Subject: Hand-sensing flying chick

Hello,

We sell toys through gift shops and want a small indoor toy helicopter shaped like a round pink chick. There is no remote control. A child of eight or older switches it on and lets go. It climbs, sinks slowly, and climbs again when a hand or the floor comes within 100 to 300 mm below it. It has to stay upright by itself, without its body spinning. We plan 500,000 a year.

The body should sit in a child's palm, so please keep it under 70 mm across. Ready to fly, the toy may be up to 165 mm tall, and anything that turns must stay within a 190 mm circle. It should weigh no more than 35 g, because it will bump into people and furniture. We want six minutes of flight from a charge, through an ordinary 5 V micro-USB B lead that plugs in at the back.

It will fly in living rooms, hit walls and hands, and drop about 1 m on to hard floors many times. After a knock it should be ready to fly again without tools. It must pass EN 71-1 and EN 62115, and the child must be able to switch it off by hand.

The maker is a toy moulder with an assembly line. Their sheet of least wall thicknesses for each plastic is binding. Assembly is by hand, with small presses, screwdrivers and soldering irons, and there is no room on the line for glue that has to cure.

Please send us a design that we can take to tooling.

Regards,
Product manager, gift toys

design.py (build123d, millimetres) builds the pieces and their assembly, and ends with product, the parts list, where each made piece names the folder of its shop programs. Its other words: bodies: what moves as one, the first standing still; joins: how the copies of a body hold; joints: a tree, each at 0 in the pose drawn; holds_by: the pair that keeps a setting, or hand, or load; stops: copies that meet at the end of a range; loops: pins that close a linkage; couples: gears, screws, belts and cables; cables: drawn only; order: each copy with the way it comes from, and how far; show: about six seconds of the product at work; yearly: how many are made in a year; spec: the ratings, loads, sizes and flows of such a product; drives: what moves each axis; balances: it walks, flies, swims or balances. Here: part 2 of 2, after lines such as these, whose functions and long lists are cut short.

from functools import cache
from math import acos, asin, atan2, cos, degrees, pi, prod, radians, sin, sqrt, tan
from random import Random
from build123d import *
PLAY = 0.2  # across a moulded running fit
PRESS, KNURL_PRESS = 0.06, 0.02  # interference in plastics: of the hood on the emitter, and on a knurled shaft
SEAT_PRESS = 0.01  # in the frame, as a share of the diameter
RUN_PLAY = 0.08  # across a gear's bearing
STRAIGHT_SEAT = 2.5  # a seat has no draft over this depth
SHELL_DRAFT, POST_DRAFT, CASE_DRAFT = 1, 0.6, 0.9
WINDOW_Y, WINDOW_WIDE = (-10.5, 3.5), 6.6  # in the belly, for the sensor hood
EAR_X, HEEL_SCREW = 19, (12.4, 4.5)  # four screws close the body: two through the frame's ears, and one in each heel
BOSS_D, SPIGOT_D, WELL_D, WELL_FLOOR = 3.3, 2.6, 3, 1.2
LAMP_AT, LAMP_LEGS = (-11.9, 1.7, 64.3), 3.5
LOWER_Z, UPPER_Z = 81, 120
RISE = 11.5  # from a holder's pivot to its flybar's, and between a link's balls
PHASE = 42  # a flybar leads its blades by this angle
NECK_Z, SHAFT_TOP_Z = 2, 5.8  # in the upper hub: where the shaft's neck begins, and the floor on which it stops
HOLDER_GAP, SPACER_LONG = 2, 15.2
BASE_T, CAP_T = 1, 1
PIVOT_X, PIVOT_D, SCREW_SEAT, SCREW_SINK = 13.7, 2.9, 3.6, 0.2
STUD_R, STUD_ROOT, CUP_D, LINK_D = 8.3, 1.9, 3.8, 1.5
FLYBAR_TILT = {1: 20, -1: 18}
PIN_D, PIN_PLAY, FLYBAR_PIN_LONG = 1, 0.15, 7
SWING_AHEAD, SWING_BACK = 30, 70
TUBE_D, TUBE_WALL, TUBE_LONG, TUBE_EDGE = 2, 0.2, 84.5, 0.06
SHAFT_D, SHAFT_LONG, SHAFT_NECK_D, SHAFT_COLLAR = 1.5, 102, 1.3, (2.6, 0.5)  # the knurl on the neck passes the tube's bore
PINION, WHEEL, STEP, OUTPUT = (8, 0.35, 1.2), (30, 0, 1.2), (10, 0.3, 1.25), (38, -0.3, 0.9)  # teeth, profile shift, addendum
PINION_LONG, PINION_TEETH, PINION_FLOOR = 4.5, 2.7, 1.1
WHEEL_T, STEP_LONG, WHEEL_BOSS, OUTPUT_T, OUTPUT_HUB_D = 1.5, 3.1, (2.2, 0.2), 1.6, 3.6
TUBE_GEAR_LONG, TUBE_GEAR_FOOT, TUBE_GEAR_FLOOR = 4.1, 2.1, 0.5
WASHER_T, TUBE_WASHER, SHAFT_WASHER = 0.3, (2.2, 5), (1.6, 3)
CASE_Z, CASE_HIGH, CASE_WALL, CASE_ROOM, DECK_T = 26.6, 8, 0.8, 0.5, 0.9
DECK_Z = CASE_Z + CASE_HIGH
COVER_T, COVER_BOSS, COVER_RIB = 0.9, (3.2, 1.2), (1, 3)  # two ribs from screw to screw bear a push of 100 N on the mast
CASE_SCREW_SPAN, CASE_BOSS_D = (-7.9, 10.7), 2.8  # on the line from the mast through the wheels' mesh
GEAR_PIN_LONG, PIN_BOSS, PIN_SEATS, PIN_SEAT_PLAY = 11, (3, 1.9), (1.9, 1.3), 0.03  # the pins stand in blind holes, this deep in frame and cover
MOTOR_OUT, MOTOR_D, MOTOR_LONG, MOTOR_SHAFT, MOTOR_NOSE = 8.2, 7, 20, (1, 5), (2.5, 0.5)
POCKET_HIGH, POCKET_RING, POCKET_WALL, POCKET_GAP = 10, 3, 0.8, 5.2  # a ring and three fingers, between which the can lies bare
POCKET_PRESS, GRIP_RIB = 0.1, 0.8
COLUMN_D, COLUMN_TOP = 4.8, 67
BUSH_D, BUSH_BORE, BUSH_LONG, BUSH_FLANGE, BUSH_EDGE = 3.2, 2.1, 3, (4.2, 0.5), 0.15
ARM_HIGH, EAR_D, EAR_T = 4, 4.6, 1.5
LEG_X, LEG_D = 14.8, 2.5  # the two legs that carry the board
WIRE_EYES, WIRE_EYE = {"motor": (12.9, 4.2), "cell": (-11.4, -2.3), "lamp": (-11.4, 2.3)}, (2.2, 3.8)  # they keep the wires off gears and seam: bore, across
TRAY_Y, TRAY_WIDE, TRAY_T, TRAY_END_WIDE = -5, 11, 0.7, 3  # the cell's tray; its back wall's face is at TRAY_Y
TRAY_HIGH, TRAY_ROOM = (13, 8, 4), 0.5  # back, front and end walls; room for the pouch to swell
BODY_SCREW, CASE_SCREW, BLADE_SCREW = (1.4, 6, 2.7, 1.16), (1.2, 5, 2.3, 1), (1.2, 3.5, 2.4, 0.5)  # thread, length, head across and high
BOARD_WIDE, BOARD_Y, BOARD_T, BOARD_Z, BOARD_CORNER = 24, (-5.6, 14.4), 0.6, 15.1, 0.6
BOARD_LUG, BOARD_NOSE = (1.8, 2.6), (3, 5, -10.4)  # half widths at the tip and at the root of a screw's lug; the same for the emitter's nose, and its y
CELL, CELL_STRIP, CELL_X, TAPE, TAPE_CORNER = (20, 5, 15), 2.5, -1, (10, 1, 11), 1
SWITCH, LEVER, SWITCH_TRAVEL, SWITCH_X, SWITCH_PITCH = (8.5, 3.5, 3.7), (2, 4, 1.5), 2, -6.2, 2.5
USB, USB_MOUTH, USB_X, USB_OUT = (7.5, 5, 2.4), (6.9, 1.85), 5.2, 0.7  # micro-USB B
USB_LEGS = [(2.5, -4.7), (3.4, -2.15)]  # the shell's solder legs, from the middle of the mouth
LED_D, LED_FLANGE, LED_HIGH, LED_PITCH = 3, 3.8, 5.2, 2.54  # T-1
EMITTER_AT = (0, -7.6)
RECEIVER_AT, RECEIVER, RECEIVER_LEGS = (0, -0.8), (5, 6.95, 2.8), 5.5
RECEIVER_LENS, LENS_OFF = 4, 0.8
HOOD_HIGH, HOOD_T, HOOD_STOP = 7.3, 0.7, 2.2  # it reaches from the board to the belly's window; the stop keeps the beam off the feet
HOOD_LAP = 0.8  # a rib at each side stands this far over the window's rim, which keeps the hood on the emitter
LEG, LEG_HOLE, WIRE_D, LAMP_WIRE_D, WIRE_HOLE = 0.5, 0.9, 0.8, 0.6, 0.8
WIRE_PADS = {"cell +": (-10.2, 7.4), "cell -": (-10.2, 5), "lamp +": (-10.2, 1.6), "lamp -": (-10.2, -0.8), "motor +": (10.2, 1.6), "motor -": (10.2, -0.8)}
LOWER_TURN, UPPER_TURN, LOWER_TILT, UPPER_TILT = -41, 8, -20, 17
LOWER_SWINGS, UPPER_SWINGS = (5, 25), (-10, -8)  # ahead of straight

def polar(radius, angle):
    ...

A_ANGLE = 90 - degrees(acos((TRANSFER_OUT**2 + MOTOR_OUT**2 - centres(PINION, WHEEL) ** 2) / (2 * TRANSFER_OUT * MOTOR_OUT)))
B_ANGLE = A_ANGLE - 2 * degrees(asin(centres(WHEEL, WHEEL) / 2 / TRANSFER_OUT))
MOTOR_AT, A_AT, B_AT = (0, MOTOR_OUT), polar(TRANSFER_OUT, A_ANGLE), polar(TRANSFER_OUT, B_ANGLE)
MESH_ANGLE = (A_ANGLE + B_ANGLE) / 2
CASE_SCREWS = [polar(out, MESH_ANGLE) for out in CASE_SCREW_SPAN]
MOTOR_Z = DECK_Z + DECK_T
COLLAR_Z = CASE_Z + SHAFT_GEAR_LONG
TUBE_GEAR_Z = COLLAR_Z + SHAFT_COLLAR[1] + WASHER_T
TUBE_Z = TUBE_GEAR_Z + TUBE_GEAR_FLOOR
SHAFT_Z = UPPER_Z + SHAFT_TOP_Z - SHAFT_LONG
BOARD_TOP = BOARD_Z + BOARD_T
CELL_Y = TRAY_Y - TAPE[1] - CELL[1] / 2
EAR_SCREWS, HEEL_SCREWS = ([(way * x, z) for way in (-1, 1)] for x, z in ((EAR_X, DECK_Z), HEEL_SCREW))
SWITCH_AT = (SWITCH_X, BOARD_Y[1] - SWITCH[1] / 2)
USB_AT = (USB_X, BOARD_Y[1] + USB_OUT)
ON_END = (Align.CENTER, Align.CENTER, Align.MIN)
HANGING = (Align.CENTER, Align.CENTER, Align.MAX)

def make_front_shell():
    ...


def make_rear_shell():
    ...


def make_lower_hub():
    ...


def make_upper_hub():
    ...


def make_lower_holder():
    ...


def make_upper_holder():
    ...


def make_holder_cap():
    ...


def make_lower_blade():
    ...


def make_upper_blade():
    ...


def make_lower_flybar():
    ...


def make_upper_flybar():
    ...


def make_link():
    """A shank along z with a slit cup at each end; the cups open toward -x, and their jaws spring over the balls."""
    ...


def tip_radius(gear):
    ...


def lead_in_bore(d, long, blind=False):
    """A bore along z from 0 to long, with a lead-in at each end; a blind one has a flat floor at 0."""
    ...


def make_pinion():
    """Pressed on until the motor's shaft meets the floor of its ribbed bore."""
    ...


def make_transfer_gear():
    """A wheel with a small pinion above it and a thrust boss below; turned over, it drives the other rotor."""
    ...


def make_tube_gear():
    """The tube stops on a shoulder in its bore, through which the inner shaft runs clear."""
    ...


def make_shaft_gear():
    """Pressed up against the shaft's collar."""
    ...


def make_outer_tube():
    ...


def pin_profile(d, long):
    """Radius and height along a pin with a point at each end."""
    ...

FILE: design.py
def shaft_profile():
    """Above its gear the inner shaft has a collar, which bears the upper rotor's lift, and in the upper hub a neck."""
    collar, neck = COLLAR_Z - SHAFT_Z, UPPER_Z + NECK_Z - SHAFT_Z
    flange, top = SHAFT_COLLAR[0] / 2, collar + SHAFT_COLLAR[1]
    return [*pin_profile(SHAFT_D, SHAFT_LONG)[:3], (SHAFT_D / 2, collar), (flange, collar), (flange, top), (SHAFT_D / 2, top),
            (SHAFT_D / 2, neck), (SHAFT_NECK_D / 2, neck + 1.5 * PLAY), *pin_profile(SHAFT_NECK_D, SHAFT_LONG)[3:]]


def pin(profile):
    with BuildPart() as part:
        with BuildSketch(Plane.XZ):
            Polygon(*profile, align=None)
        revolve(axis=Axis.Z)
    return part.part


def make_inner_shaft():
    return pin(shaft_profile())


def make_gear_pin():
    return pin(pin_profile(PIN_D, GEAR_PIN_LONG))


def make_upper_flybar_pin():
    return pin(pin_profile(PIN_D, FLYBAR_PIN_LONG))


def make_bush():
    """The flange's outer face is on z = 0."""
    with BuildPart() as bush:
        Cylinder(BUSH_D / 2, BUSH_LONG, align=ON_END)
        chamfer(bush.edges().group_by(Axis.Z)[-1], BUSH_EDGE)
        Cylinder(BUSH_FLANGE[0] / 2, BUSH_FLANGE[1], align=ON_END)
        with Locations((0, 0, BUSH_LONG)):
            CounterSinkHole(BUSH_BORE / 2, BUSH_BORE / 2 + BUSH_EDGE / 2, counter_sink_angle=90)
    return bush.part


def case_outline(grow):
    """The gear case seen from above: the hull round its gears."""
    rounds = [(Vector(at), tip_radius(gear) + CASE_ROOM + grow + more) for at, gear, more in (((0, 0), OUTPUT, 0), (B_AT, WHEEL, 0), (A_AT, WHEEL, 0), (MOTOR_AT, PINION, 0.6))]
    with BuildSketch() as outline:
        corners = []
        for (a, ra), (b, rb) in zip(rounds, rounds[1:] + rounds[:1]):
            out = Vector(polar(1, degrees(atan2(b.Y - a.Y, b.X - a.X) - acos((ra - rb) / (b - a).length))))
            corners.append((a + out * ra, b + out * rb, out))
        with BuildLine():
            for (_, end, before), (start, on, after), (at, radius) in zip(corners[-1:] + corners, corners, rounds):
                ThreePointArc(end, at + (before + after).normalized() * radius, start)
                Line(start, on)
        make_face()
    return outline.sketch


def tapered(d, high, draft=CASE_DRAFT):
    """The two radii and the height of a round post with draft that is d across at its free end."""
    return d / 2 + high * tan(radians(draft)), d / 2, high


def motor_seat():
    """A ring grips the can's front end. Above it three fingers stand clear of the can, and spring a straight rib each against it."""
    seat, clear = MOTOR_D * (1 - SEAT_PRESS) / 2, MOTOR_D / 2 + PLAY
    with BuildPart() as room:
        with BuildSketch(Plane.XZ):
            Polygon((0, 0), (seat, 0), (seat, POCKET_RING - 0.5), (clear, POCKET_RING), (tapered(2 * clear, POCKET_HIGH - POCKET_RING)[0], POCKET_HIGH), (0, POCKET_HIGH), align=None)
        revolve(axis=Axis.Z)
        with BuildPart(mode=Mode.SUBTRACT) as ribs:
            with PolarLocations((MOTOR_D - POCKET_PRESS + GRIP_RIB) / 2, 3, start_angle=-90):
                Cylinder(GRIP_RIB / 2, POCKET_HIGH - 0.2, align=ON_END)
            chamfer(ribs.edges().group_by(Axis.Z)[-1], 0.3)
        for angle in (0, 120, 240):
            with BuildSketch(Plane.XY.offset(POCKET_RING + 0.2)):
                Rectangle(POCKET_GAP, MOTOR_D, rotation=angle, align=(Align.CENTER, Align.MIN))
            extrude(amount=POCKET_HIGH, taper=-CASE_DRAFT)
    return room.part


def wheel_post(at, angle):
    """Half a post, on the side of a gear pin that faces away from the mast; a wheel's thrust boss runs on its end."""
    with BuildSketch() as post_:
        with Locations(Pos(*at) * Rot(0, 0, angle)):
            Circle(PIN_BOSS[0] / 2)
            Rectangle(PIN_BOSS[0], 2 * PIN_BOSS[0], align=(Align.MAX, Align.CENTER), mode=Mode.SUBTRACT)
    return post_.sketch


def cell_tray():
    """A floor, a back wall for the tape, a front wall and two end walls. The floor's underside is z = 0."""
    front = CELL_Y - CELL[1] / 2 - TRAY_ROOM
    ends = (CELL_X - CELL[0] / 2 - CELL_STRIP - TRAY_ROOM, CELL_X + CELL[0] / 2 + TRAY_ROOM)
    thick = [TRAY_T + 2 * high * tan(radians(POST_DRAFT)) for high in TRAY_HIGH]
    walls = [((CELL_X, TRAY_Y + thick[0] / 2), (TRAY_WIDE, thick[0]), TRAY_HIGH[0]), ((CELL_X, front - thick[1] / 2), (TRAY_WIDE, thick[1]), TRAY_HIGH[1]),
             *(((x + way * thick[2] / 2, CELL_Y), (thick[2], TRAY_END_WIDE), TRAY_HIGH[2]) for x, way in zip(ends, (-1, 1)))]
    with BuildPart() as tray:
        with BuildSketch():
            with Locations((CELL_X, TRAY_Y)):
                Rectangle(TRAY_WIDE, TRAY_Y - front + thick[1], align=(Align.CENTER, Align.MAX))
            with Locations((sum(ends) / 2, CELL_Y)):
                Rectangle(ends[1] - ends[0] + 2 * thick[2], TRAY_END_WIDE)
        extrude(amount=DECK_T)
        for at, size, high in walls:
            with BuildSketch(Plane.XY.offset(DECK_T)):
                with Locations(at):
                    Rectangle(*size)
            extrude(amount=high, taper=POST_DRAFT)
    return tray.part


def make_frame():
    """Gear case, motor pocket, bearing column, cell tray, two ears and two legs in one moulding. The deck's underside is z = 0."""
    column, leg = COLUMN_TOP - DECK_Z, DECK_Z - BOARD_TOP
    legs = [(way * LEG_X, 0) for way in (-1, 1)]
    with BuildPart() as frame:
        extrude(case_outline(CASE_WALL + 0.1), DECK_T, taper=2 * CASE_DRAFT)
        extrude(case_outline(CASE_WALL + 0.1), CASE_HIGH, dir=(0, 0, -1), taper=CASE_DRAFT)
        with BuildSketch(Plane.XZ):
            for (x, _), way in zip(CASE_SCREWS, (-1, 1)):
                with Locations(((x + way * EAR_X) / 2, 0)):
                    Rectangle(EAR_X - abs(x), ARM_HIGH)
                with Locations((way * EAR_X, 0)):
                    Circle(EAR_D / 2)
                    Circle((SPIGOT_D + PIN_PLAY) / 2, mode=Mode.SUBTRACT)
        extrude(amount=EAR_T / 2, both=True)
        extrude(Pos(0, 0, -CASE_HIGH) * case_outline(0), CASE_HIGH, taper=CASE_DRAFT, mode=Mode.SUBTRACT)
        for places, d, long in ((CASE_SCREWS, CASE_BOSS_D, CASE_HIGH), (legs, LEG_D, leg)):
            with Locations(*places):
                Cylinder(tapered(d, long, POST_DRAFT)[0], DECK_T, align=ON_END)
                Cone(*tapered(d, long, POST_DRAFT), rotation=(180, 0, 0), align=ON_END)
            with Locations(*((x, y, -long) for x, y in places)):
                Cone(*tapered(0.75 * CASE_SCREW[0], CASE_SCREW[1] + 0.2), align=ON_END, mode=Mode.SUBTRACT)
        extrude(wheel_post(B_AT, B_ANGLE), WHEEL_BOSS[1] - STEP_LONG)
        Cone(*tapered(COLUMN_D, column, POST_DRAFT), align=ON_END)
        with Locations((*MOTOR_AT, 0)):
            Cone(*tapered(MOTOR_D + 2 * POCKET_WALL + 3 * PLAY, DECK_T + POCKET_HIGH, POST_DRAFT), align=ON_END)
        with Locations(A_AT, B_AT):
            Cylinder(PIN_BOSS[0] / 2, DECK_T + PIN_BOSS[1], align=ON_END)
        add(cell_tray())
        with BuildSketch(Plane.XY.offset(DECK_T)):
            with Locations((0, TRAY_Y + TRAY_T / 2)):  # webs from the column to the tray and to the pocket
                Rectangle(1, -TRAY_Y - 2.2, align=(Align.CENTER, Align.MIN))
            with Locations((0, 2)):
                Rectangle(1, 2.3, align=(Align.CENTER, Align.MIN))
        extrude(amount=POCKET_HIGH - 0.5, taper=POST_DRAFT)
        with Locations(*WIRE_EYES.values()):
            Cylinder(WIRE_EYE[1] / 2, DECK_T, align=ON_END)
            Cylinder(WIRE_EYE[0] / 2, DECK_T, align=ON_END, mode=Mode.SUBTRACT)
        with BuildSketch(Plane.XZ):
            seat, flange = BUSH_D * (1 - SEAT_PRESS) / 2, BUSH_FLANGE[0] / 2 + PLAY / 2
            Polygon((0, 0), (flange, 0), (flange, BUSH_FLANGE[1]), (seat, BUSH_FLANGE[1]), (seat, BUSH_LONG), (seat - 0.15, column / 2), (seat, column - STRAIGHT_SEAT), (seat, column), (0, column), align=None)
        revolve(axis=Axis.Z, mode=Mode.SUBTRACT)
        with Locations((*MOTOR_AT, DECK_T)):
            add(motor_seat(), mode=Mode.SUBTRACT)
            Cylinder(tip_radius(PINION) + 0.3, DECK_T, align=HANGING, mode=Mode.SUBTRACT)
        with Locations(*((*at, PIN_SEATS[0]) for at in (A_AT, B_AT))):
            Cylinder((PIN_D - KNURL_PRESS) / 2, PIN_SEATS[0], align=HANGING, mode=Mode.SUBTRACT)
        with Locations(B_AT):
            Cylinder((PIN_D + PLAY / 2) / 2, STEP_LONG, align=HANGING, mode=Mode.SUBTRACT)
    return frame.part


def make_gear_cover():
    """Located by the two gear pins; its boss is the inner shaft's lower bearing. Its inner face is z = 0."""
    (thick, high), (first, last) = COVER_RIB, CASE_SCREW_SPAN
    gap = CASE_SCREW[2] / 2 + PLAY
    with BuildPart() as cover:
        with BuildSketch():
            add(case_outline(CASE_WALL))
            with Locations(*CASE_SCREWS):
                Circle(gap + thick + PLAY)
        extrude(amount=-COVER_T)
        for side in (gap, -gap - thick):
            with BuildSketch(Plane.XZ.rotated((0, 0, MESH_ANGLE)).offset(side)):
                with Locations((0, -COVER_T)):
                    Polygon((first - 0.8, 0), (first, -high / 3), (first / 3, -high), (last / 3, -high), (last, -high / 3), (last + 0.8, 0), align=None)
            extrude(amount=thick)
        Cylinder(COVER_BOSS[0] / 2, COVER_T + COVER_BOSS[1], align=HANGING)
        CounterSinkHole((SHAFT_D + RUN_PLAY) / 2, SHAFT_D / 2 + PLAY, counter_sink_angle=90)
        extrude(wheel_post(A_AT, A_ANGLE), STEP_LONG - WHEEL_BOSS[1])
        with Locations(A_AT):
            Cylinder(PIN_D / 2 + PIN_PLAY / 2, STEP_LONG, align=ON_END, mode=Mode.SUBTRACT)
        with Locations(A_AT, B_AT):
            Cylinder(PIN_BOSS[0] / 2, COVER_T + COVER_BOSS[1], align=HANGING)
        with Locations(*((*at, -PIN_SEATS[1]) for at in (A_AT, B_AT))):
            add(lead_in_bore(PIN_D + PIN_SEAT_PLAY, PIN_SEATS[1], blind=True), mode=Mode.SUBTRACT)
        with Locations(*CASE_SCREWS):
            Hole((CASE_SCREW[0] + PLAY) / 2)
    return cover.part


# ================================================================ Board and bought parts
def switch_legs():
    return [(SWITCH_AT[0] + k * SWITCH_PITCH, SWITCH_AT[1]) for k in (-1, 0, 1)]


def usb_legs():
    return [(USB_AT[0] + way * x, USB_AT[1] + y) for x, y in USB_LEGS for way in (-1, 1)]


def emitter_legs():
    return [(EMITTER_AT[0] + k * LED_PITCH / 2, EMITTER_AT[1]) for k in (-1, 1)]


def receiver_legs():
    return [(RECEIVER_AT[0] + k * LED_PITCH, RECEIVER_AT[1] + RECEIVER_LEGS) for k in (-1, 0, 1)]


def board_outline():
    """With a lug at each side for the frame's legs, and a nose for the emitter."""
    x, (front, back), (tip, root) = BOARD_WIDE / 2, BOARD_Y, BOARD_LUG
    side = [(BOARD_NOSE[0], BOARD_NOSE[2]), (BOARD_NOSE[1], front), (x, front), (x, -root), (LEG_X + tip, -tip), (LEG_X + tip, tip), (x, root), (x, back)]
    with BuildSketch() as outline:
        Polygon(*side, *((-x, y) for x, y in side[::-1]), align=None)
        fillet(outline.vertices(), BOARD_CORNER)
        with GridLocations(2 * LEG_X, 0, 2, 1):
            Circle((CASE_SCREW[0] + PLAY) / 2, mode=Mode.SUBTRACT)
    return outline.sketch


def make_board():
    with BuildPart() as board:
        with BuildSketch():
            add(board_outline())
            with Locations(*switch_legs(), *usb_legs(), *emitter_legs(), *receiver_legs()):
                Circle(LEG_HOLE / 2, mode=Mode.SUBTRACT)
            with Locations(*WIRE_PADS.values()):
                Circle(WIRE_HOLE / 2, mode=Mode.SUBTRACT)
        extrude(amount=BOARD_T)
    return board.part


def hood_box(grow):
    """The outline of the receiver with its legs."""
    front, back = RECEIVER_AT[1] - RECEIVER[1] / 2, RECEIVER_AT[1] + RECEIVER_LEGS + LEG
    with BuildSketch() as outline:
        with Locations((RECEIVER_AT[0], (front + back) / 2)):
            RectangleRounded(2 * LED_PITCH + LEG + 2 * grow, back - front + 2 * grow, grow + 0.2)
    return outline.sketch


def hood_rooms():
    """The receiver's chamber and snout, and the emitter's tube: room for its flange, the grip on its body, and the stop."""
    flange, grip, tip = (LED_FLANGE + PLAY) / 2, (LED_D - PRESS) / 2, LED_HIGH + PLAY
    with BuildPart() as rooms:
        extrude(hood_box(PLAY), -RECEIVER[2] - PLAY)
        with Locations((RECEIVER_AT[0], RECEIVER_AT[1] - LENS_OFF)):
            Cone(*tapered(RECEIVER_LENS + PLAY / 2, HOOD_HIGH), rotation=(180, 0, 0), align=ON_END)
        with BuildSketch(Plane.XZ.offset(-EMITTER_AT[1])):
            Polygon((0, 0), (0, -HOOD_HIGH), (HOOD_STOP / 2, -HOOD_HIGH), (HOOD_STOP / 2, -tip), (grip, LED_D / 2 - tip), (grip, -1.4), (grip + PLAY, -1.1), (flange, -1.1), (flange, 0), align=None)
        revolve(axis=Axis((*EMITTER_AT, 0), (0, 0, 1)))
    return rooms.part


def hood_ribs():
    """Across the receiver's snout, down to the belly's wall, with a lead-in for the front shell's rim."""
    with BuildPart() as ribs:
        with BuildSketch(Plane.XY.offset(PLAY / 2 - HOOD_HIGH)):
            with Locations((RECEIVER_AT[0], RECEIVER_AT[1] - LENS_OFF)):
                Rectangle(WINDOW_WIDE + 2 * HOOD_LAP, HOOD_T)
        extrude(amount=HOOD_HIGH - PLAY / 2, taper=-POST_DRAFT)
        chamfer(ribs.edges().group_by(Axis.Z)[0].sort_by(Axis.Y)[0], PLAY)
    return ribs.part


def make_sensor_hood():
    """Black walls round emitter and receiver, each apart, from the board's ground plane at z = 0 down to the belly's window."""
    with BuildPart() as hood:
        extrude(hood_box(PLAY + HOOD_T + 0.05), RECEIVER[2] + PLAY + HOOD_T, dir=(0, 0, -1), taper=CASE_DRAFT)
        with Locations((RECEIVER_AT[0], RECEIVER_AT[1] - LENS_OFF)):
            Cone(*tapered(RECEIVER_LENS + PLAY / 2 + 2 * HOOD_T, HOOD_HIGH), rotation=(180, 0, 0), align=ON_END)
        with Locations(EMITTER_AT):
            Cone(LED_FLANGE / 2 + PLAY + HOOD_T, HOOD_STOP / 2 + HOOD_T + 0.1, HOOD_HIGH, rotation=(180, 0, 0), align=ON_END)
            Box(2 * HOOD_T, LED_D, RECEIVER[2], align=(Align.CENTER, Align.MIN, Align.MAX))
        add(hood_ribs())
        add(hood_rooms(), mode=Mode.SUBTRACT)
    return hood.part


def make_foam_tape():
    with BuildPart() as tape:
        with BuildSketch():
            RectangleRounded(TAPE[0], TAPE[2], TAPE_CORNER)
        extrude(amount=TAPE[1])
    return tape.part


def make_motor_can():
    """The front face is z = 0, and the shaft points to +z."""
    with BuildPart() as can:
        Cylinder(MOTOR_D / 2, MOTOR_LONG, align=HANGING)
        fillet(can.edges().group_by(Axis.Z)[-1], 0.4)
        Cylinder(MOTOR_NOSE[0] / 2, MOTOR_NOSE[1], align=ON_END)
        with Locations((0, 0, -MOTOR_LONG)):
            Cylinder(MOTOR_D / 2 - 0.5, 0.8, mode=Mode.SUBTRACT)  # the brush plug lies inside the rim
        with Locations((0, 0, MOTOR_NOSE[1])):
            Hole(MOTOR_SHAFT[0] / 2 + 0.03, MOTOR_LONG - 1.5)
    return can.part


def make_motor_shaft():
    with BuildPart() as shaft:
        with Locations((0, 0, MOTOR_SHAFT[1])):
            Cylinder(MOTOR_SHAFT[0] / 2, MOTOR_SHAFT[1] + MOTOR_LONG - 3, align=HANGING)
        chamfer(shaft.edges().group_by(Axis.Z)[-1], 0.1)
    return shaft.part


def make_cell():
    """A pouch with its protection strip under tape at the -x end."""
    with BuildPart() as cell:
        Box(*CELL)
        fillet(cell.edges().filter_by(Axis.X), 1.5)
        with Locations((-CELL[0] / 2, 0, 0)):
            Box(CELL_STRIP, CELL[1] - 2, CELL[2] - 2, align=(Align.MAX, Align.CENTER, Align.CENTER))
        fillet(cell.faces().sort_by(Axis.X)[0].edges(), 0.5)
    return cell.part


def make_switch_body():
    """It stands on z = 0, and its lever points to -y."""
    long, deep, high = SWITCH
    with BuildPart() as body:
        with Locations((0, 0, high / 2)):
            Box(long - 0.4, deep, high - 0.4)  # base
            with Locations((0, -0.4, 0)):
                Box(long, deep - 0.8, high)  # steel frame folded round it
            with Locations((0, -deep / 2, 0)):
                Box(LEVER[0] + SWITCH_TRAVEL + 0.2, 2, LEVER[2] + 0.2, mode=Mode.SUBTRACT)
        with Locations((0, 0, -1.2)):
            with GridLocations(SWITCH_PITCH, 0, 3, 1):
                Box(0.6, 0.4, 4)
    return body.part


def make_switch_lever():
    """In the off position."""
    with BuildPart() as lever:
        with Locations((-SWITCH_TRAVEL / 2, 0.95 - SWITCH[1] / 2, SWITCH[2] / 2)):
            Box(LEVER[0], LEVER[1] + 0.95, LEVER[2], align=(Align.CENTER, Align.MAX, Align.CENTER))
    return lever.part


def make_usb_socket():
    """It stands on z = 0, with its mouth at y = 0, facing +y."""
    with BuildPart() as socket_:
        for (wide, high), deep, mode in (((USB[0], USB[2]), USB[1], Mode.ADD), (USB_MOUTH, 3.6, Mode.SUBTRACT)):
            with BuildSketch(Plane.XZ) as section:
                with Locations((0, USB[2] / 2)):
                    Rectangle(wide, high)
                chamfer(section.vertices().group_by(Axis.Y)[0], 0.7)
            extrude(amount=deep, mode=mode)
        with Locations((0, -0.6, USB[2] / 2 + 0.3)):
            Box(5, 3.2, 0.6, align=(Align.CENTER, Align.MAX, Align.CENTER))  # tongue
        with Locations(*((x - USB_AT[0], y - USB_AT[1], 0.75) for x, y in usb_legs())):
            Box(0.25, 0.6, 0.75 + BOARD_T, align=HANGING)
    return socket_.part


def led(legs):
    """The flange stands on z = 0; the legs lie along y."""
    with BuildPart() as lamp:
        Cylinder(LED_D / 2, LED_HIGH, align=ON_END)
        fillet(lamp.edges().group_by(Axis.Z)[-1], LED_D / 2 - 0.1)
        Cylinder(LED_FLANGE / 2, 1, align=ON_END)
        with GridLocations(0, LED_PITCH, 1, 2):
            Box(LEG, LEG, legs, align=HANGING)
    return lamp.part


def make_crest_lamp():
    return led(LAMP_LEGS)


def make_infrared_emitter():
    return led(BOARD_T + 1)


def make_infrared_receiver():
    """It lies on its back on z = 0 with the lens up, and its legs are bent down beyond -y."""
    with BuildPart() as receiver:
        Box(*RECEIVER, align=ON_END)
        with Locations((0, LENS_OFF, RECEIVER[2])):
            Sphere(RECEIVER_LENS / 2)
        with GridLocations(LED_PITCH, 0, 3, 1):
            with Locations((0, -RECEIVER_LEGS, 1)):
                Box(LEG, LEG, BOARD_T + 2, align=HANGING)
                Box(LEG, RECEIVER_LEGS, LEG, align=(Align.CENTER, Align.MIN, Align.MAX))
    return receiver.part


def make_screw(d, long, head_d, head_high):
    """A thread-forming screw with a cross recess."""
    with BuildPart() as screw:
        Cylinder(head_d / 2, head_high, align=ON_END)
        fillet(screw.edges().group_by(Axis.Z)[-1], 0.6 * head_high)
        Cylinder(d / 2, long, align=HANGING)
        chamfer(screw.edges().group_by(Axis.Z)[0], 0.35 * d)
        with BuildSketch(Plane.XY.offset(head_high)):
            Rectangle(0.6 * head_d, 0.3)
            Rectangle(0.3, 0.6 * head_d)
        extrude(amount=-0.7 * head_high, mode=Mode.SUBTRACT)
    return screw.part


def make_washer(bore, outer):
    with BuildPart() as washer:
        Cylinder(outer / 2, WASHER_T, align=ON_END)
        Hole(bore / 2)
    return washer.part


# ================================================================ Places
def spot(place, *point):
    return list((place * Pos(*point)).position)


def heading(place, *way):
    return list((place * Pos(*way)).position - place.position)


def rock(hand, tilt):
    """How far the links rock a holder when its flybar tilts."""
    return degrees(asin(-hand * sin(radians(PHASE)) * sin(radians(tilt))))


class Head:
    """Where the pieces of one rotor head stand."""

    def __init__(self, name, z, hand, turn, tilt, swings):
        self.name, self.hand, self.tilt, self.swings = name, hand, tilt, swings
        self.hub = Pos(0, 0, z) * Rot(0, 0, turn)
        self.holder = self.hub * Rot(rock(hand, tilt), 0, 0)
        self.cap = self.holder * Pos(0, 0, HOLDER_GAP / 2)
        self.post = self.hub * Rot(0, 0, hand * PHASE)
        self.pivot = self.post * Pos(0, 0, RISE)
        self.flybar = self.pivot * Rot(0, tilt, 0)
        posts = [self.holder * Rot(0, 0, side) * Pos(PIVOT_X, 0, 0) for side in (0, 180)]
        self.blades = [post_ * Rot(0, 0, hand * swing) for post_, swing in zip(posts, swings)]
        self.screws = [post_ * Pos(0, 0, HOLDER_GAP / 2 + CAP_T - SCREW_SINK) for post_ in posts]
        self.links = []
        for way in (1, -1):
            low, high = Vector(spot(self.holder, 0, way * STUD_R, 0)), Vector(spot(self.flybar, *polar(way * STUD_R, 90 - hand * PHASE), 0))
            up = (high - low).normalized()
            self.links.append(Plane(low, Vector(heading(self.hub, way, 0, 0)).cross(up) * -1, up).location)


def in_mesh(at, angle, gear, to, other):
    """The angle of the gear at "to" that meshes with the one at "at"."""
    line = degrees(atan2(to[1] - at[1], to[0] - at[0]))
    return line + 180 + 180 / other[0] - (angle - line) * gear[0] / other[0]


LOWER = Head("lower", LOWER_Z, 1, LOWER_TURN, LOWER_TILT, LOWER_SWINGS)
UPPER = Head("upper", UPPER_Z, -1, UPPER_TURN, UPPER_TILT, UPPER_SWINGS)
HEADS = (LOWER, UPPER)
A_TURN = in_mesh(MOTOR_AT, 0, PINION, A_AT, WHEEL)
B_TURN = in_mesh(A_AT, A_TURN, WHEEL, B_AT, WHEEL)
MIDDLE_Z = CASE_Z + CASE_HIGH / 2
OVER = Rot(180, 0, 0)
MOTOR = Pos(*MOTOR_AT, MOTOR_Z) * OVER
SWITCH_PLACE = Pos(*SWITCH_AT, BOARD_TOP) * Rot(0, 0, 180)
TRAY_FACE = Pos(CELL_X, TRAY_Y, MOTOR_Z) * Rot(90 - POST_DRAFT, 0, 0)  # z points out of the back wall, y up it
CELL_PLACE = TRAY_FACE * Pos(0, CELL[2] / 2, TAPE[1] + CELL[1] / 2) * Rot(-90, 0, 0)

if __name__ == "__main__":
    bush, transfer_gear, cap, link = make_bush(), make_transfer_gear(), make_holder_cap(), make_link()
    lower_blade, upper_blade = make_lower_blade(), make_upper_blade()
    gear_pin = make_gear_pin()
    body_screw, case_screw, blade_screw = make_screw(*BODY_SCREW), make_screw(*CASE_SCREW), make_screw(*BLADE_SCREW)
    assembly = Compound(children=[
        make_front_shell(),  # Front shell-1
        make_rear_shell(),  # Rear shell-1
        *[Pos(x, EAR_T / 2 + WELL_FLOOR, z) * Rot(-90, 0, 0) * body_screw for x, z in EAR_SCREWS + HEEL_SCREWS],  # Body screw
        Pos(0, 0, DECK_Z) * make_frame(),  # Frame-1
        Pos(0, 0, CASE_Z) * make_gear_cover(),  # Gear cover-1
        *[Pos(*at, CASE_Z - COVER_T) * OVER * case_screw for at in CASE_SCREWS],  # Cover screw
        Pos(0, 0, DECK_Z) * bush,  # Bush-1
        Pos(0, 0, COLUMN_TOP + BUSH_FLANGE[1]) * OVER * bush,  # Bush-2
        *[Pos(*at, DECK_Z + PIN_SEATS[0] - GEAR_PIN_LONG) * gear_pin for at in (A_AT, B_AT)],  # Gear pin
        MOTOR * make_motor_can(),  # Motor can-1
        MOTOR * make_motor_shaft(),  # Motor shaft-1
        Pos(*MOTOR_AT, MOTOR_Z - MOTOR_SHAFT[1] - PINION_FLOOR) * make_pinion(),  # Pinion-1
        Pos(*A_AT, MIDDLE_Z) * Rot(0, 0, A_TURN) * transfer_gear,  # Transfer gear-1
        Pos(*B_AT, MIDDLE_Z) * Rot(0, 0, B_TURN) * OVER * transfer_gear,  # Transfer gear-2
        Pos(0, 0, TUBE_GEAR_Z) * Rot(0, 0, in_mesh(A_AT, A_TURN, STEP, (0, 0), OUTPUT)) * make_tube_gear(),  # Tube gear-1
        Pos(0, 0, CASE_Z) * Rot(0, 0, in_mesh(B_AT, B_TURN, STEP, (0, 0), OUTPUT)) * make_shaft_gear(),  # Shaft gear-1
        Pos(0, 0, TUBE_GEAR_Z + TUBE_GEAR_LONG) * make_washer(*TUBE_WASHER),  # Tube washer-1
        Pos(0, 0, TUBE_GEAR_Z - WASHER_T) * make_washer(*SHAFT_WASHER),  # Shaft washer-1
        Pos(0, 0, TUBE_Z) * make_outer_tube(),  # Outer tube-1
        Pos(0, 0, SHAFT_Z) * make_inner_shaft(),  # Inner shaft-1
        LOWER.post * make_lower_hub(),  # Lower hub-1
        UPPER.post * make_upper_hub(),  # Upper hub-1
        LOWER.holder * make_lower_holder(),  # Lower holder-1
        UPPER.holder * make_upper_holder(),  # Upper holder-1
        *[head.cap * cap for head in HEADS],  # Holder cap
        *[place * lower_blade for place in LOWER.blades],  # Lower blade
        *[place * upper_blade for place in UPPER.blades],  # Upper blade
        *[place * blade_screw for head in HEADS for place in head.screws],  # Blade screw
        LOWER.flybar * make_lower_flybar(),  # Lower flybar-1
        UPPER.flybar * make_upper_flybar(),  # Upper flybar-1
        UPPER.pivot * Rot(90, 0, 0) * Pos(0, 0, -FLYBAR_PIN_LONG / 2) * make_upper_flybar_pin(),  # Upper flybar pin-1
        *[place * link for head in HEADS for place in head.links],  # Link
        Pos(0, 0, BOARD_Z) * make_board(),  # Board-1
        *[Pos(way * LEG_X, 0, BOARD_Z) * OVER * case_screw for way in (-1, 1)],  # Board screw
        SWITCH_PLACE * make_switch_body(),  # Switch body-1
        SWITCH_PLACE * make_switch_lever(),  # Switch lever-1
        Pos(*USB_AT, BOARD_TOP) * make_usb_socket(),  # Usb socket-1
        Pos(*EMITTER_AT, BOARD_Z) * Rot(0, 0, 90) * OVER * make_infrared_emitter(),  # Infrared emitter-1
        Pos(0, 0, BOARD_Z) * make_sensor_hood(),  # Sensor hood-1
        Pos(*RECEIVER_AT, BOARD_Z) * OVER * make_infrared_receiver(),  # Infrared receiver-1
        Pos(*LAMP_AT) * make_crest_lamp(),  # Crest lamp-1
        TRAY_FACE * Pos(0, TRAY_HIGH[0] - TAPE[2] / 2 - PLAY, 0) * make_foam_tape(),  # Foam tape-1
        CELL_PLACE * make_cell(),  # Cell-1
    ])


# ================================================================ Product
UP, DOWN, FRONT, BACK = [0, 0, 1], [0, 0, -1], [0, -1, 0], [0, 1, 0]
PINK, BLACK, WHITE, NATURAL = "#f4b6c2 plastic", "black plastic", "#f4f1f2 plastic", "#e8e0c8 plastic"
MOTOR_NAME = "coreless motor 7 x 20, shaft 1, 3.7 V, 48000 rpm"
SWITCH_NAME = "slide switch SPDT, 8.5 x 3.7, 2 mm travel, lever 4, right angle"


def made(name, material, finish):
    return {name: {"folder": name.lower().replace(" ", "_"), "material": material, "finish": finish}}


def put(copies, way, travel):
    return {"put": copies if isinstance(copies, list) else [copies], "from": way, "travel": travel}


def head_bodies(head):
    name, title, k = head.name, head.name.title(), HEADS.index(head)
    return {f"{name} holder": [f"{title} holder-1", f"Holder cap-{k + 1}", f"Blade screw-{2 * k + 1}", f"Blade screw-{2 * k + 2}"], f"{name} flybar": [f"{title} flybar-1"],
            **{f"{name} blade {n}": [f"{title} blade-{n}"] for n in (1, 2)}, **{f"{name} link {n}": [f"Link-{2 * k + n}"] for n in (1, 2)}}


def hinge(name, on, place, axis, **more):
    return {"name": name, "type": "hinge", "on": on, "moves": name, "at": spot(place, 0, 0, 0), "axis": heading(place, *axis), **more}

def head_joints(head):
    name = head.name
    return [
        hinge(f"{name} rotor", "body", head.hub, UP),
        hinge(f"{name} flybar", f"{name} rotor", head.flybar, BACK, range=[way * FLYBAR_TILT[head.hand] - head.tilt for way in (-1, 1)], holds_by="load"),
        {**hinge(f"{name} holder", f"{name} rotor", head.hub, UP), "type": "turn-slide", "about": heading(head.hub, 1, 0, 0)},
        *[hinge(f"{name} blade {n}", f"{name} holder", place, [0, 0, head.hand], range=[-SWING_BACK - swing, SWING_AHEAD - swing], holds_by="load") for n, place, swing in zip((1, 2), head.blades, head.swings)],
        *[{**hinge(f"{name} link {n}", f"{name} flybar", place * Pos(0, 0, RISE), UP), "type": "ball"} for n, place in zip((1, 2), head.links)],
    ]


def head_stops(head):
    name, title = head.name, head.name.title()
    return [*({"joint": f"{name} flybar", "at": way * FLYBAR_TILT[head.hand] - head.tilt, "between": [f"{title} flybar-1", f"{title} hub-1"]} for way in (-1, 1)),
            *({"joint": f"{name} blade {n}", "at": end - swing, "between": [f"{title} blade-{n}", f"{title} holder-1"]} for n, swing in zip((1, 2), head.swings) for end in (-SWING_BACK, SWING_AHEAD))]


def rotor_steps(head):
    title, k = head.name.title(), HEADS.index(head)
    square = Vector(heading(head.holder, *UP))
    return [
        {"put": [f"{title} hub-1"]},
        {"put": [f"{title} holder-1"], "turn": {"at": spot(head.hub, 0, 0, 0), "axis": heading(head.hub, 1, 0, 0), "angle": -rock(head.hand, head.tilt)}, "from": DOWN, "travel": 10},
        put([f"{title} blade-1", f"{title} blade-2"], list(square), 8),
        {"put": [f"Holder cap-{k + 1}"], "path": [list(square * 1.1), [-2.7 * square.X, -2.7 * square.Y, 1], [0, 0, 16]]},
        put([f"Blade screw-{2 * k + 1}", f"Blade screw-{2 * k + 2}"], list(square), 8),
    ]


def flybar_steps(head):
    k, across = HEADS.index(head), heading(head.pivot, *BACK)
    return [
        {"put": [f"{head.name.title()} flybar-1"], "turn": {"at": spot(head.pivot, 0, 0, 0), "axis": across, "angle": -head.tilt}, "from": UP, "travel": 30},
        *[put("Upper flybar pin-1", across, 10)] * (head is UPPER),
        *[put(f"Link-{2 * k + n}", heading(place, 1, 0, 0), 5) for n, place in zip((1, 2), head.links)],
    ]


def wire(finish, pad, *points):
    """From a terminal, by way of points and their directions, down into its hole in the board."""
    return {"d": LAMP_WIRE_D if "lamp" in pad else WIRE_D, "finish": finish, "through": [*(["body", list(at), list(way)] for at, way in points), ["body", [*WIRE_PADS[pad], BOARD_TOP + 3], DOWN], ["body", [*WIRE_PADS[pad], BOARD_TOP], DOWN]]}


def through_eye(name, side):
    """Where a wire enters and leaves its eye in the frame."""
    x, y = WIRE_EYES[name]
    return [((x, y + side * 0.45, z), DOWN) for z in (DECK_Z + ARM_HIGH, DECK_Z - ARM_HIGH)]


def motor_wire(finish, pad, side):
    y, top = MOTOR_AT[1] + side * MOTOR_D / 5, MOTOR_Z + MOTOR_LONG
    x, eye_y = WIRE_EYES["motor"]
    return wire(finish, pad, ((0, y, top - 0.4), UP), ((3, y, top + 2.8), (1, 0, 0)), ((6.2, y, top - 0.4), (0.2, 0, -1)), *through_eye("motor", side), ((x, eye_y + side * 0.45, CASE_Z - 1), DOWN))


def cell_wire(finish, pad, side):
    x, y, z = spot(CELL_PLACE, -CELL[0] / 2 - CELL_STRIP, -side * 0.6, 5)
    return wire(finish, pad, ((x, y, z), (-1, 0, 0)), ((x - 3 - side * 0.5, y + 2, z - 2.8), (0, 0.6, -1)), *through_eye("cell", -side))


def lamp_wire(finish, pad, side):
    x, y, z = LAMP_AT
    return wire(finish, pad, ((x, y + side * LED_PITCH / 2, z - LAMP_LEGS), DOWN), *through_eye("lamp", side))


product = {
    "name": "Hand-sensing flying chick",
    "yearly": 500000,
    "pieces": {
        **made("Front shell", "PP", PINK), **made("Rear shell", "PP", PINK),  # impact copolymer, as tough as the usual ABS, which does not fill so light a wall
        **made("Frame", "PA6", BLACK), **made("Gear cover", "acetal (POM)", BLACK),
        **made("Pinion", "PA6", NATURAL), **made("Transfer gear", "PA6", NATURAL),
        **made("Tube gear", "acetal (POM)", "white plastic"), **made("Shaft gear", "acetal (POM)", "white plastic"),
        **made("Bush", "brass C360", "brass"), **made("Outer tube", "brass C260", "nickel"), **made("Inner shaft", "stainless steel 304", "stainless steel"),
        **made("Lower hub", "acetal (POM)", BLACK), **made("Upper hub", "acetal (POM)", BLACK),
        **made("Lower holder", "PA6", BLACK), **made("Upper holder", "PA6", BLACK), **made("Holder cap", "PA6", BLACK),
        **made("Lower blade", "PP", WHITE), **made("Upper blade", "PP", WHITE),
        **made("Lower flybar", "ABS", BLACK), **made("Upper flybar", "ABS", BLACK), **made("Link", "acetal (POM)", BLACK),
        **made("Gear pin", "stainless steel 304", "stainless steel"),
        **made("Upper flybar pin", "stainless steel 304", "stainless steel"),
        **made("Board", "FR4", "green"), **made("Sensor hood", "PP", BLACK), **made("Foam tape", "foam", "white foam"),
        "Body screw": {"bought": "TAPPING {}x{}".format(*BODY_SCREW)}, **{name: {"bought": "TAPPING {}x{}".format(*CASE_SCREW)} for name in ("Cover screw", "Board screw")},
        "Blade screw": {"bought": "thread-forming screw for plastics {} x {}, thin head, cross recess".format(*BLADE_SCREW), "material": "steel", "finish": "blackened steel", "grams": 0.04,
                        "threads": [{"male": True, "d": BLADE_SCREW[0], "pitch": -0.4, "from": [0, 0, 0], "to": [0, 0, -BLADE_SCREW[1]]}]},
        "Tube washer": {"bought": "ptfe washer M2, 2.2 x 5 x 0.3", "material": "ptfe", "finish": "white plastic", "grams": 0.01},
        "Shaft washer": {"bought": "ptfe thrust washer 1.6 x 3 x 0.3", "material": "ptfe", "finish": "white plastic", "grams": 0.004},
        "Motor can": {"bought": MOTOR_NAME, "material": "steel, nickel plated", "finish": "nickel", "grams": 3.31},
        "Motor shaft": {"bought": MOTOR_NAME, "material": "stainless steel", "finish": "steel", "grams": 0.18},
        "Cell": {"bought": "lithium polymer pouch cell 501520, 3.7 V, 100 mAh, 25 C, charge 2 C, with protection board and PTC thermistor", "material": "foil pouch, lithium polymer", "finish": "silver foil", "grams": 3.1},
        "Switch body": {"bought": SWITCH_NAME, "material": "zinc steel", "finish": "zinc steel", "grams": 0.24},
        "Switch lever": {"bought": SWITCH_NAME, "material": "pom", "finish": BLACK, "grams": 0.04},
        "Usb socket": {"bought": "micro-USB B socket, surface mount with four shell legs, 5 V 1.8 A", "material": "stainless steel", "finish": "nickel", "grams": 0.2},
        "Infrared emitter": {"bought": "infrared LED 3 mm, 940 nm, 50 mA", "material": "epoxy", "finish": "clear", "grams": 0.08},
        "Infrared receiver": {"bought": "infrared receiver module TSOP38238, 38 kHz, 2.5 to 5.5 V, legs bent", "material": "epoxy", "finish": BLACK, "grams": 0.25},
        "Crest lamp": {"bought": "LED 3 mm, red, water clear, 20 mA", "material": "epoxy", "finish": "clear", "grams": 0.08},
    },
    "bodies": {
        "body": ["Front shell-1"], "switch": ["Switch lever-1"],
        "motor": ["Motor shaft-1", "Pinion-1"], "transfer A": ["Transfer gear-1"], "transfer B": ["Transfer gear-2"],
        "lower rotor": ["Outer tube-1", "Tube gear-1", "Tube washer-1", "Lower hub-1"],
        "upper rotor": ["Inner shaft-1", "Shaft gear-1", "Shaft washer-1", "Upper hub-1", "Upper flybar pin-1"],
        **head_bodies(LOWER), **head_bodies(UPPER),
    },
    # Bushes, pins and shaft are knurled where they sit in plastic. The tube is plain, and sits in crush ribs: at the loosest, and after creep, each seat holds 17 mN m or more, five times a rotor's torque in a hover.
    # The motor's shaft is plain too, and sits in like ribs in the pinion.
    # The foam tape is self-adhesive
    "joins": [
        *([copy, "Frame-1", "press"] for copy in ("Bush-1", "Bush-2", "Gear pin-1", "Gear pin-2", "Motor can-1")),
        ["Pinion-1", "Motor shaft-1", "press"], ["Tube gear-1", "Outer tube-1", "press"], ["Lower hub-1", "Outer tube-1", "press"],
        ["Shaft gear-1", "Inner shaft-1", "press"], ["Upper hub-1", "Inner shaft-1", "press"],
        ["Upper flybar pin-1", "Upper hub-1", "press"],
        ["Sensor hood-1", "Infrared emitter-1", "press"],
        *([copy, "Board-1", "solder"] for copy in ("Switch body-1", "Usb socket-1", "Infrared emitter-1", "Infrared receiver-1")),
        ["Foam tape-1", "Frame-1", "glue"], ["Cell-1", "Foam tape-1", "glue"],
    ],
    "joints": [
        *head_joints(LOWER), *head_joints(UPPER),
        hinge("motor", "body", Pos(*MOTOR_AT, DECK_Z), UP), hinge("transfer A", "body", Pos(*A_AT, MIDDLE_Z), UP), hinge("transfer B", "body", Pos(*B_AT, MIDDLE_Z), UP),
        {"name": "switch", "type": "slide", "on": "body", "moves": "switch", "at": [*SWITCH_AT, BOARD_TOP + SWITCH[2] / 2], "axis": [-1, 0, 0], "range": [0, SWITCH_TRAVEL], "holds_by": ["Switch lever-1", "Switch body-1"]},
    ],
    "stops": [*head_stops(LOWER), *head_stops(UPPER)],
    "loops": [{"between": [f"{head.name} link {n}", f"{head.name} holder"], "type": "ball", "at": spot(place, 0, 0, 0), "axis": UP} for head in HEADS for n, place in zip((1, 2), head.links)],
    "couples": [
        {"follows": "transfer A", "drive": "lower rotor", "ratio": -OUTPUT[0] / STEP[0], "between": ["Transfer gear-1", "Tube gear-1"]},
        {"follows": "motor", "drive": "transfer A", "ratio": -WHEEL[0] / PINION[0], "between": ["Pinion-1", "Transfer gear-1"]},
        {"follows": "transfer B", "drive": "transfer A", "ratio": -1, "between": ["Transfer gear-2", "Transfer gear-1"]},
        {"follows": "upper rotor", "drive": "transfer B", "ratio": -STEP[0] / OUTPUT[0], "between": ["Shaft gear-1", "Transfer gear-2"]},
    ],
    # 0.71 mN m an ampere over the idle 0.08 A, times 14.25, less 15% in the gears: 1.1 A rated, and 2.5 A peak, which is the cell's limit.
    # A hover takes 6.3 mN m at 2100 rpm: 0.81 A at 3.2 V, which leaves 1 W of heat in the motor. The full 3.7 V give 2350 rpm at 1 A, and lift 1.25 times the weight.
    # The motor drives the gears, and they drive both rotors; the couples are listed from the lower rotor, and the torque is that of both
    "drives": [{"joint": "lower rotor", "by": ["Motor can-1", "Motor shaft-1"], "rated": 0.0089, "peak": 0.02, "speed": 14100}],
    "balances": True,
    # Rails: the cell gives 3.7 V and up to 2.5 A; the micro-USB socket takes 5 V, 0.15 A for the charger U2.
    # Switch SW1 opens and shuts the load switch Q2, which feeds all else: it is the stop, and it cuts the motor.
    # The motor is ordered with leads of 70 mm, the cell has its own, and the lamp's are soldered to its legs; all six pass an eye in the frame and are soldered into the board.
    # Motor: Q1, pulsed by the controller U1, by the two motor wires. Crest lamp: U1, by the two lamp wires.
    # Infrared emitter and receiver: on U1's pins, soldered to the board.
    "cables": [
        motor_wire("red pvc", "motor +", 1), motor_wire("blue pvc", "motor -", -1),
        cell_wire("red pvc", "cell +", 1), cell_wire("black pvc", "cell -", -1),
        lamp_wire("red pvc", "lamp +", 1), lamp_wire("white pvc", "lamp -", -1),
    ],
    # Each rotor is pressed on before its flybar is fitted, with an anvil under the foot of its own mast: the lower one while the gear case is still open,
    # by a hollow ram that stops on the tube's end; the upper one until the shaft meets the floor of its hub.
    # The wires are soldered, the cell's last, once the board is on the frame. Chassis and lamp are laid into the rear shell as it lies open, and the front shell closes it.
    # The links and the lower flybar snap on
    "order": [
        {"put": ["Rear shell-1"]},
        {"group": "motor", "steps": [{"put": ["Motor can-1", "Motor shaft-1"]}, put("Pinion-1", DOWN, 6)]},
        {"group": "tube", "steps": [{"put": ["Outer tube-1"]}, put("Tube gear-1", DOWN, 5), put("Tube washer-1", UP, TUBE_LONG)]},
        {"group": "shaft", "steps": [{"put": ["Inner shaft-1"]}, put("Shaft gear-1", DOWN, 8), put("Shaft washer-1", UP, SHAFT_LONG)]},
        *({"group": f"{head.name} rotor", "steps": rotor_steps(head)} for head in HEADS),
        {"group": "board", "steps": [
            {"put": ["Board-1"]}, put("Usb socket-1", UP, 5), put(["Switch body-1", "Switch lever-1"], UP, 6),
            put(["Infrared emitter-1", "Infrared receiver-1"], DOWN, 6), put("Sensor hood-1", DOWN, 8)]},
        {"group": "chassis", "steps": [
            {"put": ["Frame-1"]}, put("Bush-1", DOWN, 12), put("Bush-2", UP, 5), put(["Gear pin-1", "Gear pin-2"], DOWN, 12), put("@motor", UP, 30),
            put("@tube", DOWN, TUBE_LONG + 8), put("@lower rotor", UP, 55), *flybar_steps(LOWER),
            put("Transfer gear-1", DOWN, 12), put("Transfer gear-2", DOWN, 12), put("@shaft", DOWN, SHAFT_LONG + 2),
            put("Gear cover-1", DOWN, 16), put(["Cover screw-1", "Cover screw-2"], DOWN, 8), put("@upper rotor", UP, 20), *flybar_steps(UPPER),
            put("@board", DOWN, 10), put(["Board screw-1", "Board screw-2"], DOWN, 8),
            {"put": ["Foam tape-1"], "path": [[0, -2, 0], [0, 0, 15]]}, {"put": ["Cell-1"], "path": [[0, -0.8 * TRAY_ROOM, 0], [0, 0, 16]]}]},
        put("@chassis", FRONT, 30), put("Crest lamp-1", FRONT, 8), put("Front shell-1", FRONT, 30), put([f"Body screw-{n}" for n in (1, 2, 3, 4)], BACK, 25),
    ],
    "show": [
        {"move": {"switch": SWITCH_TRAVEL}, "seconds": 0.4},
        {"light": True, "seconds": 0.3},
        {"move": {**{f"{head.name} flybar": -head.tilt for head in HEADS}, **{f"{head.name} blade {n}": -swing for head in HEADS for n, swing in zip((1, 2), head.swings)}}, "seconds": 0.7},
        {"move": {"lower rotor": 1080}, "seconds": 2, "steady": True},
        {"move": {"lower rotor": 1800, "lower flybar": 8 - LOWER_TILT, "upper flybar": -8 - UPPER_TILT}, "seconds": 1.3, "steady": True},
        {"move": {"lower rotor": 2520, "lower flybar": -LOWER_TILT, "upper flybar": -UPPER_TILT}, "seconds": 1.3, "steady": True},
    ],
    "spec": {"grams": 28, "size": [None, None, 148], "volts": 3.7, "watts": 2.7, "run_hours": 0.1},
}
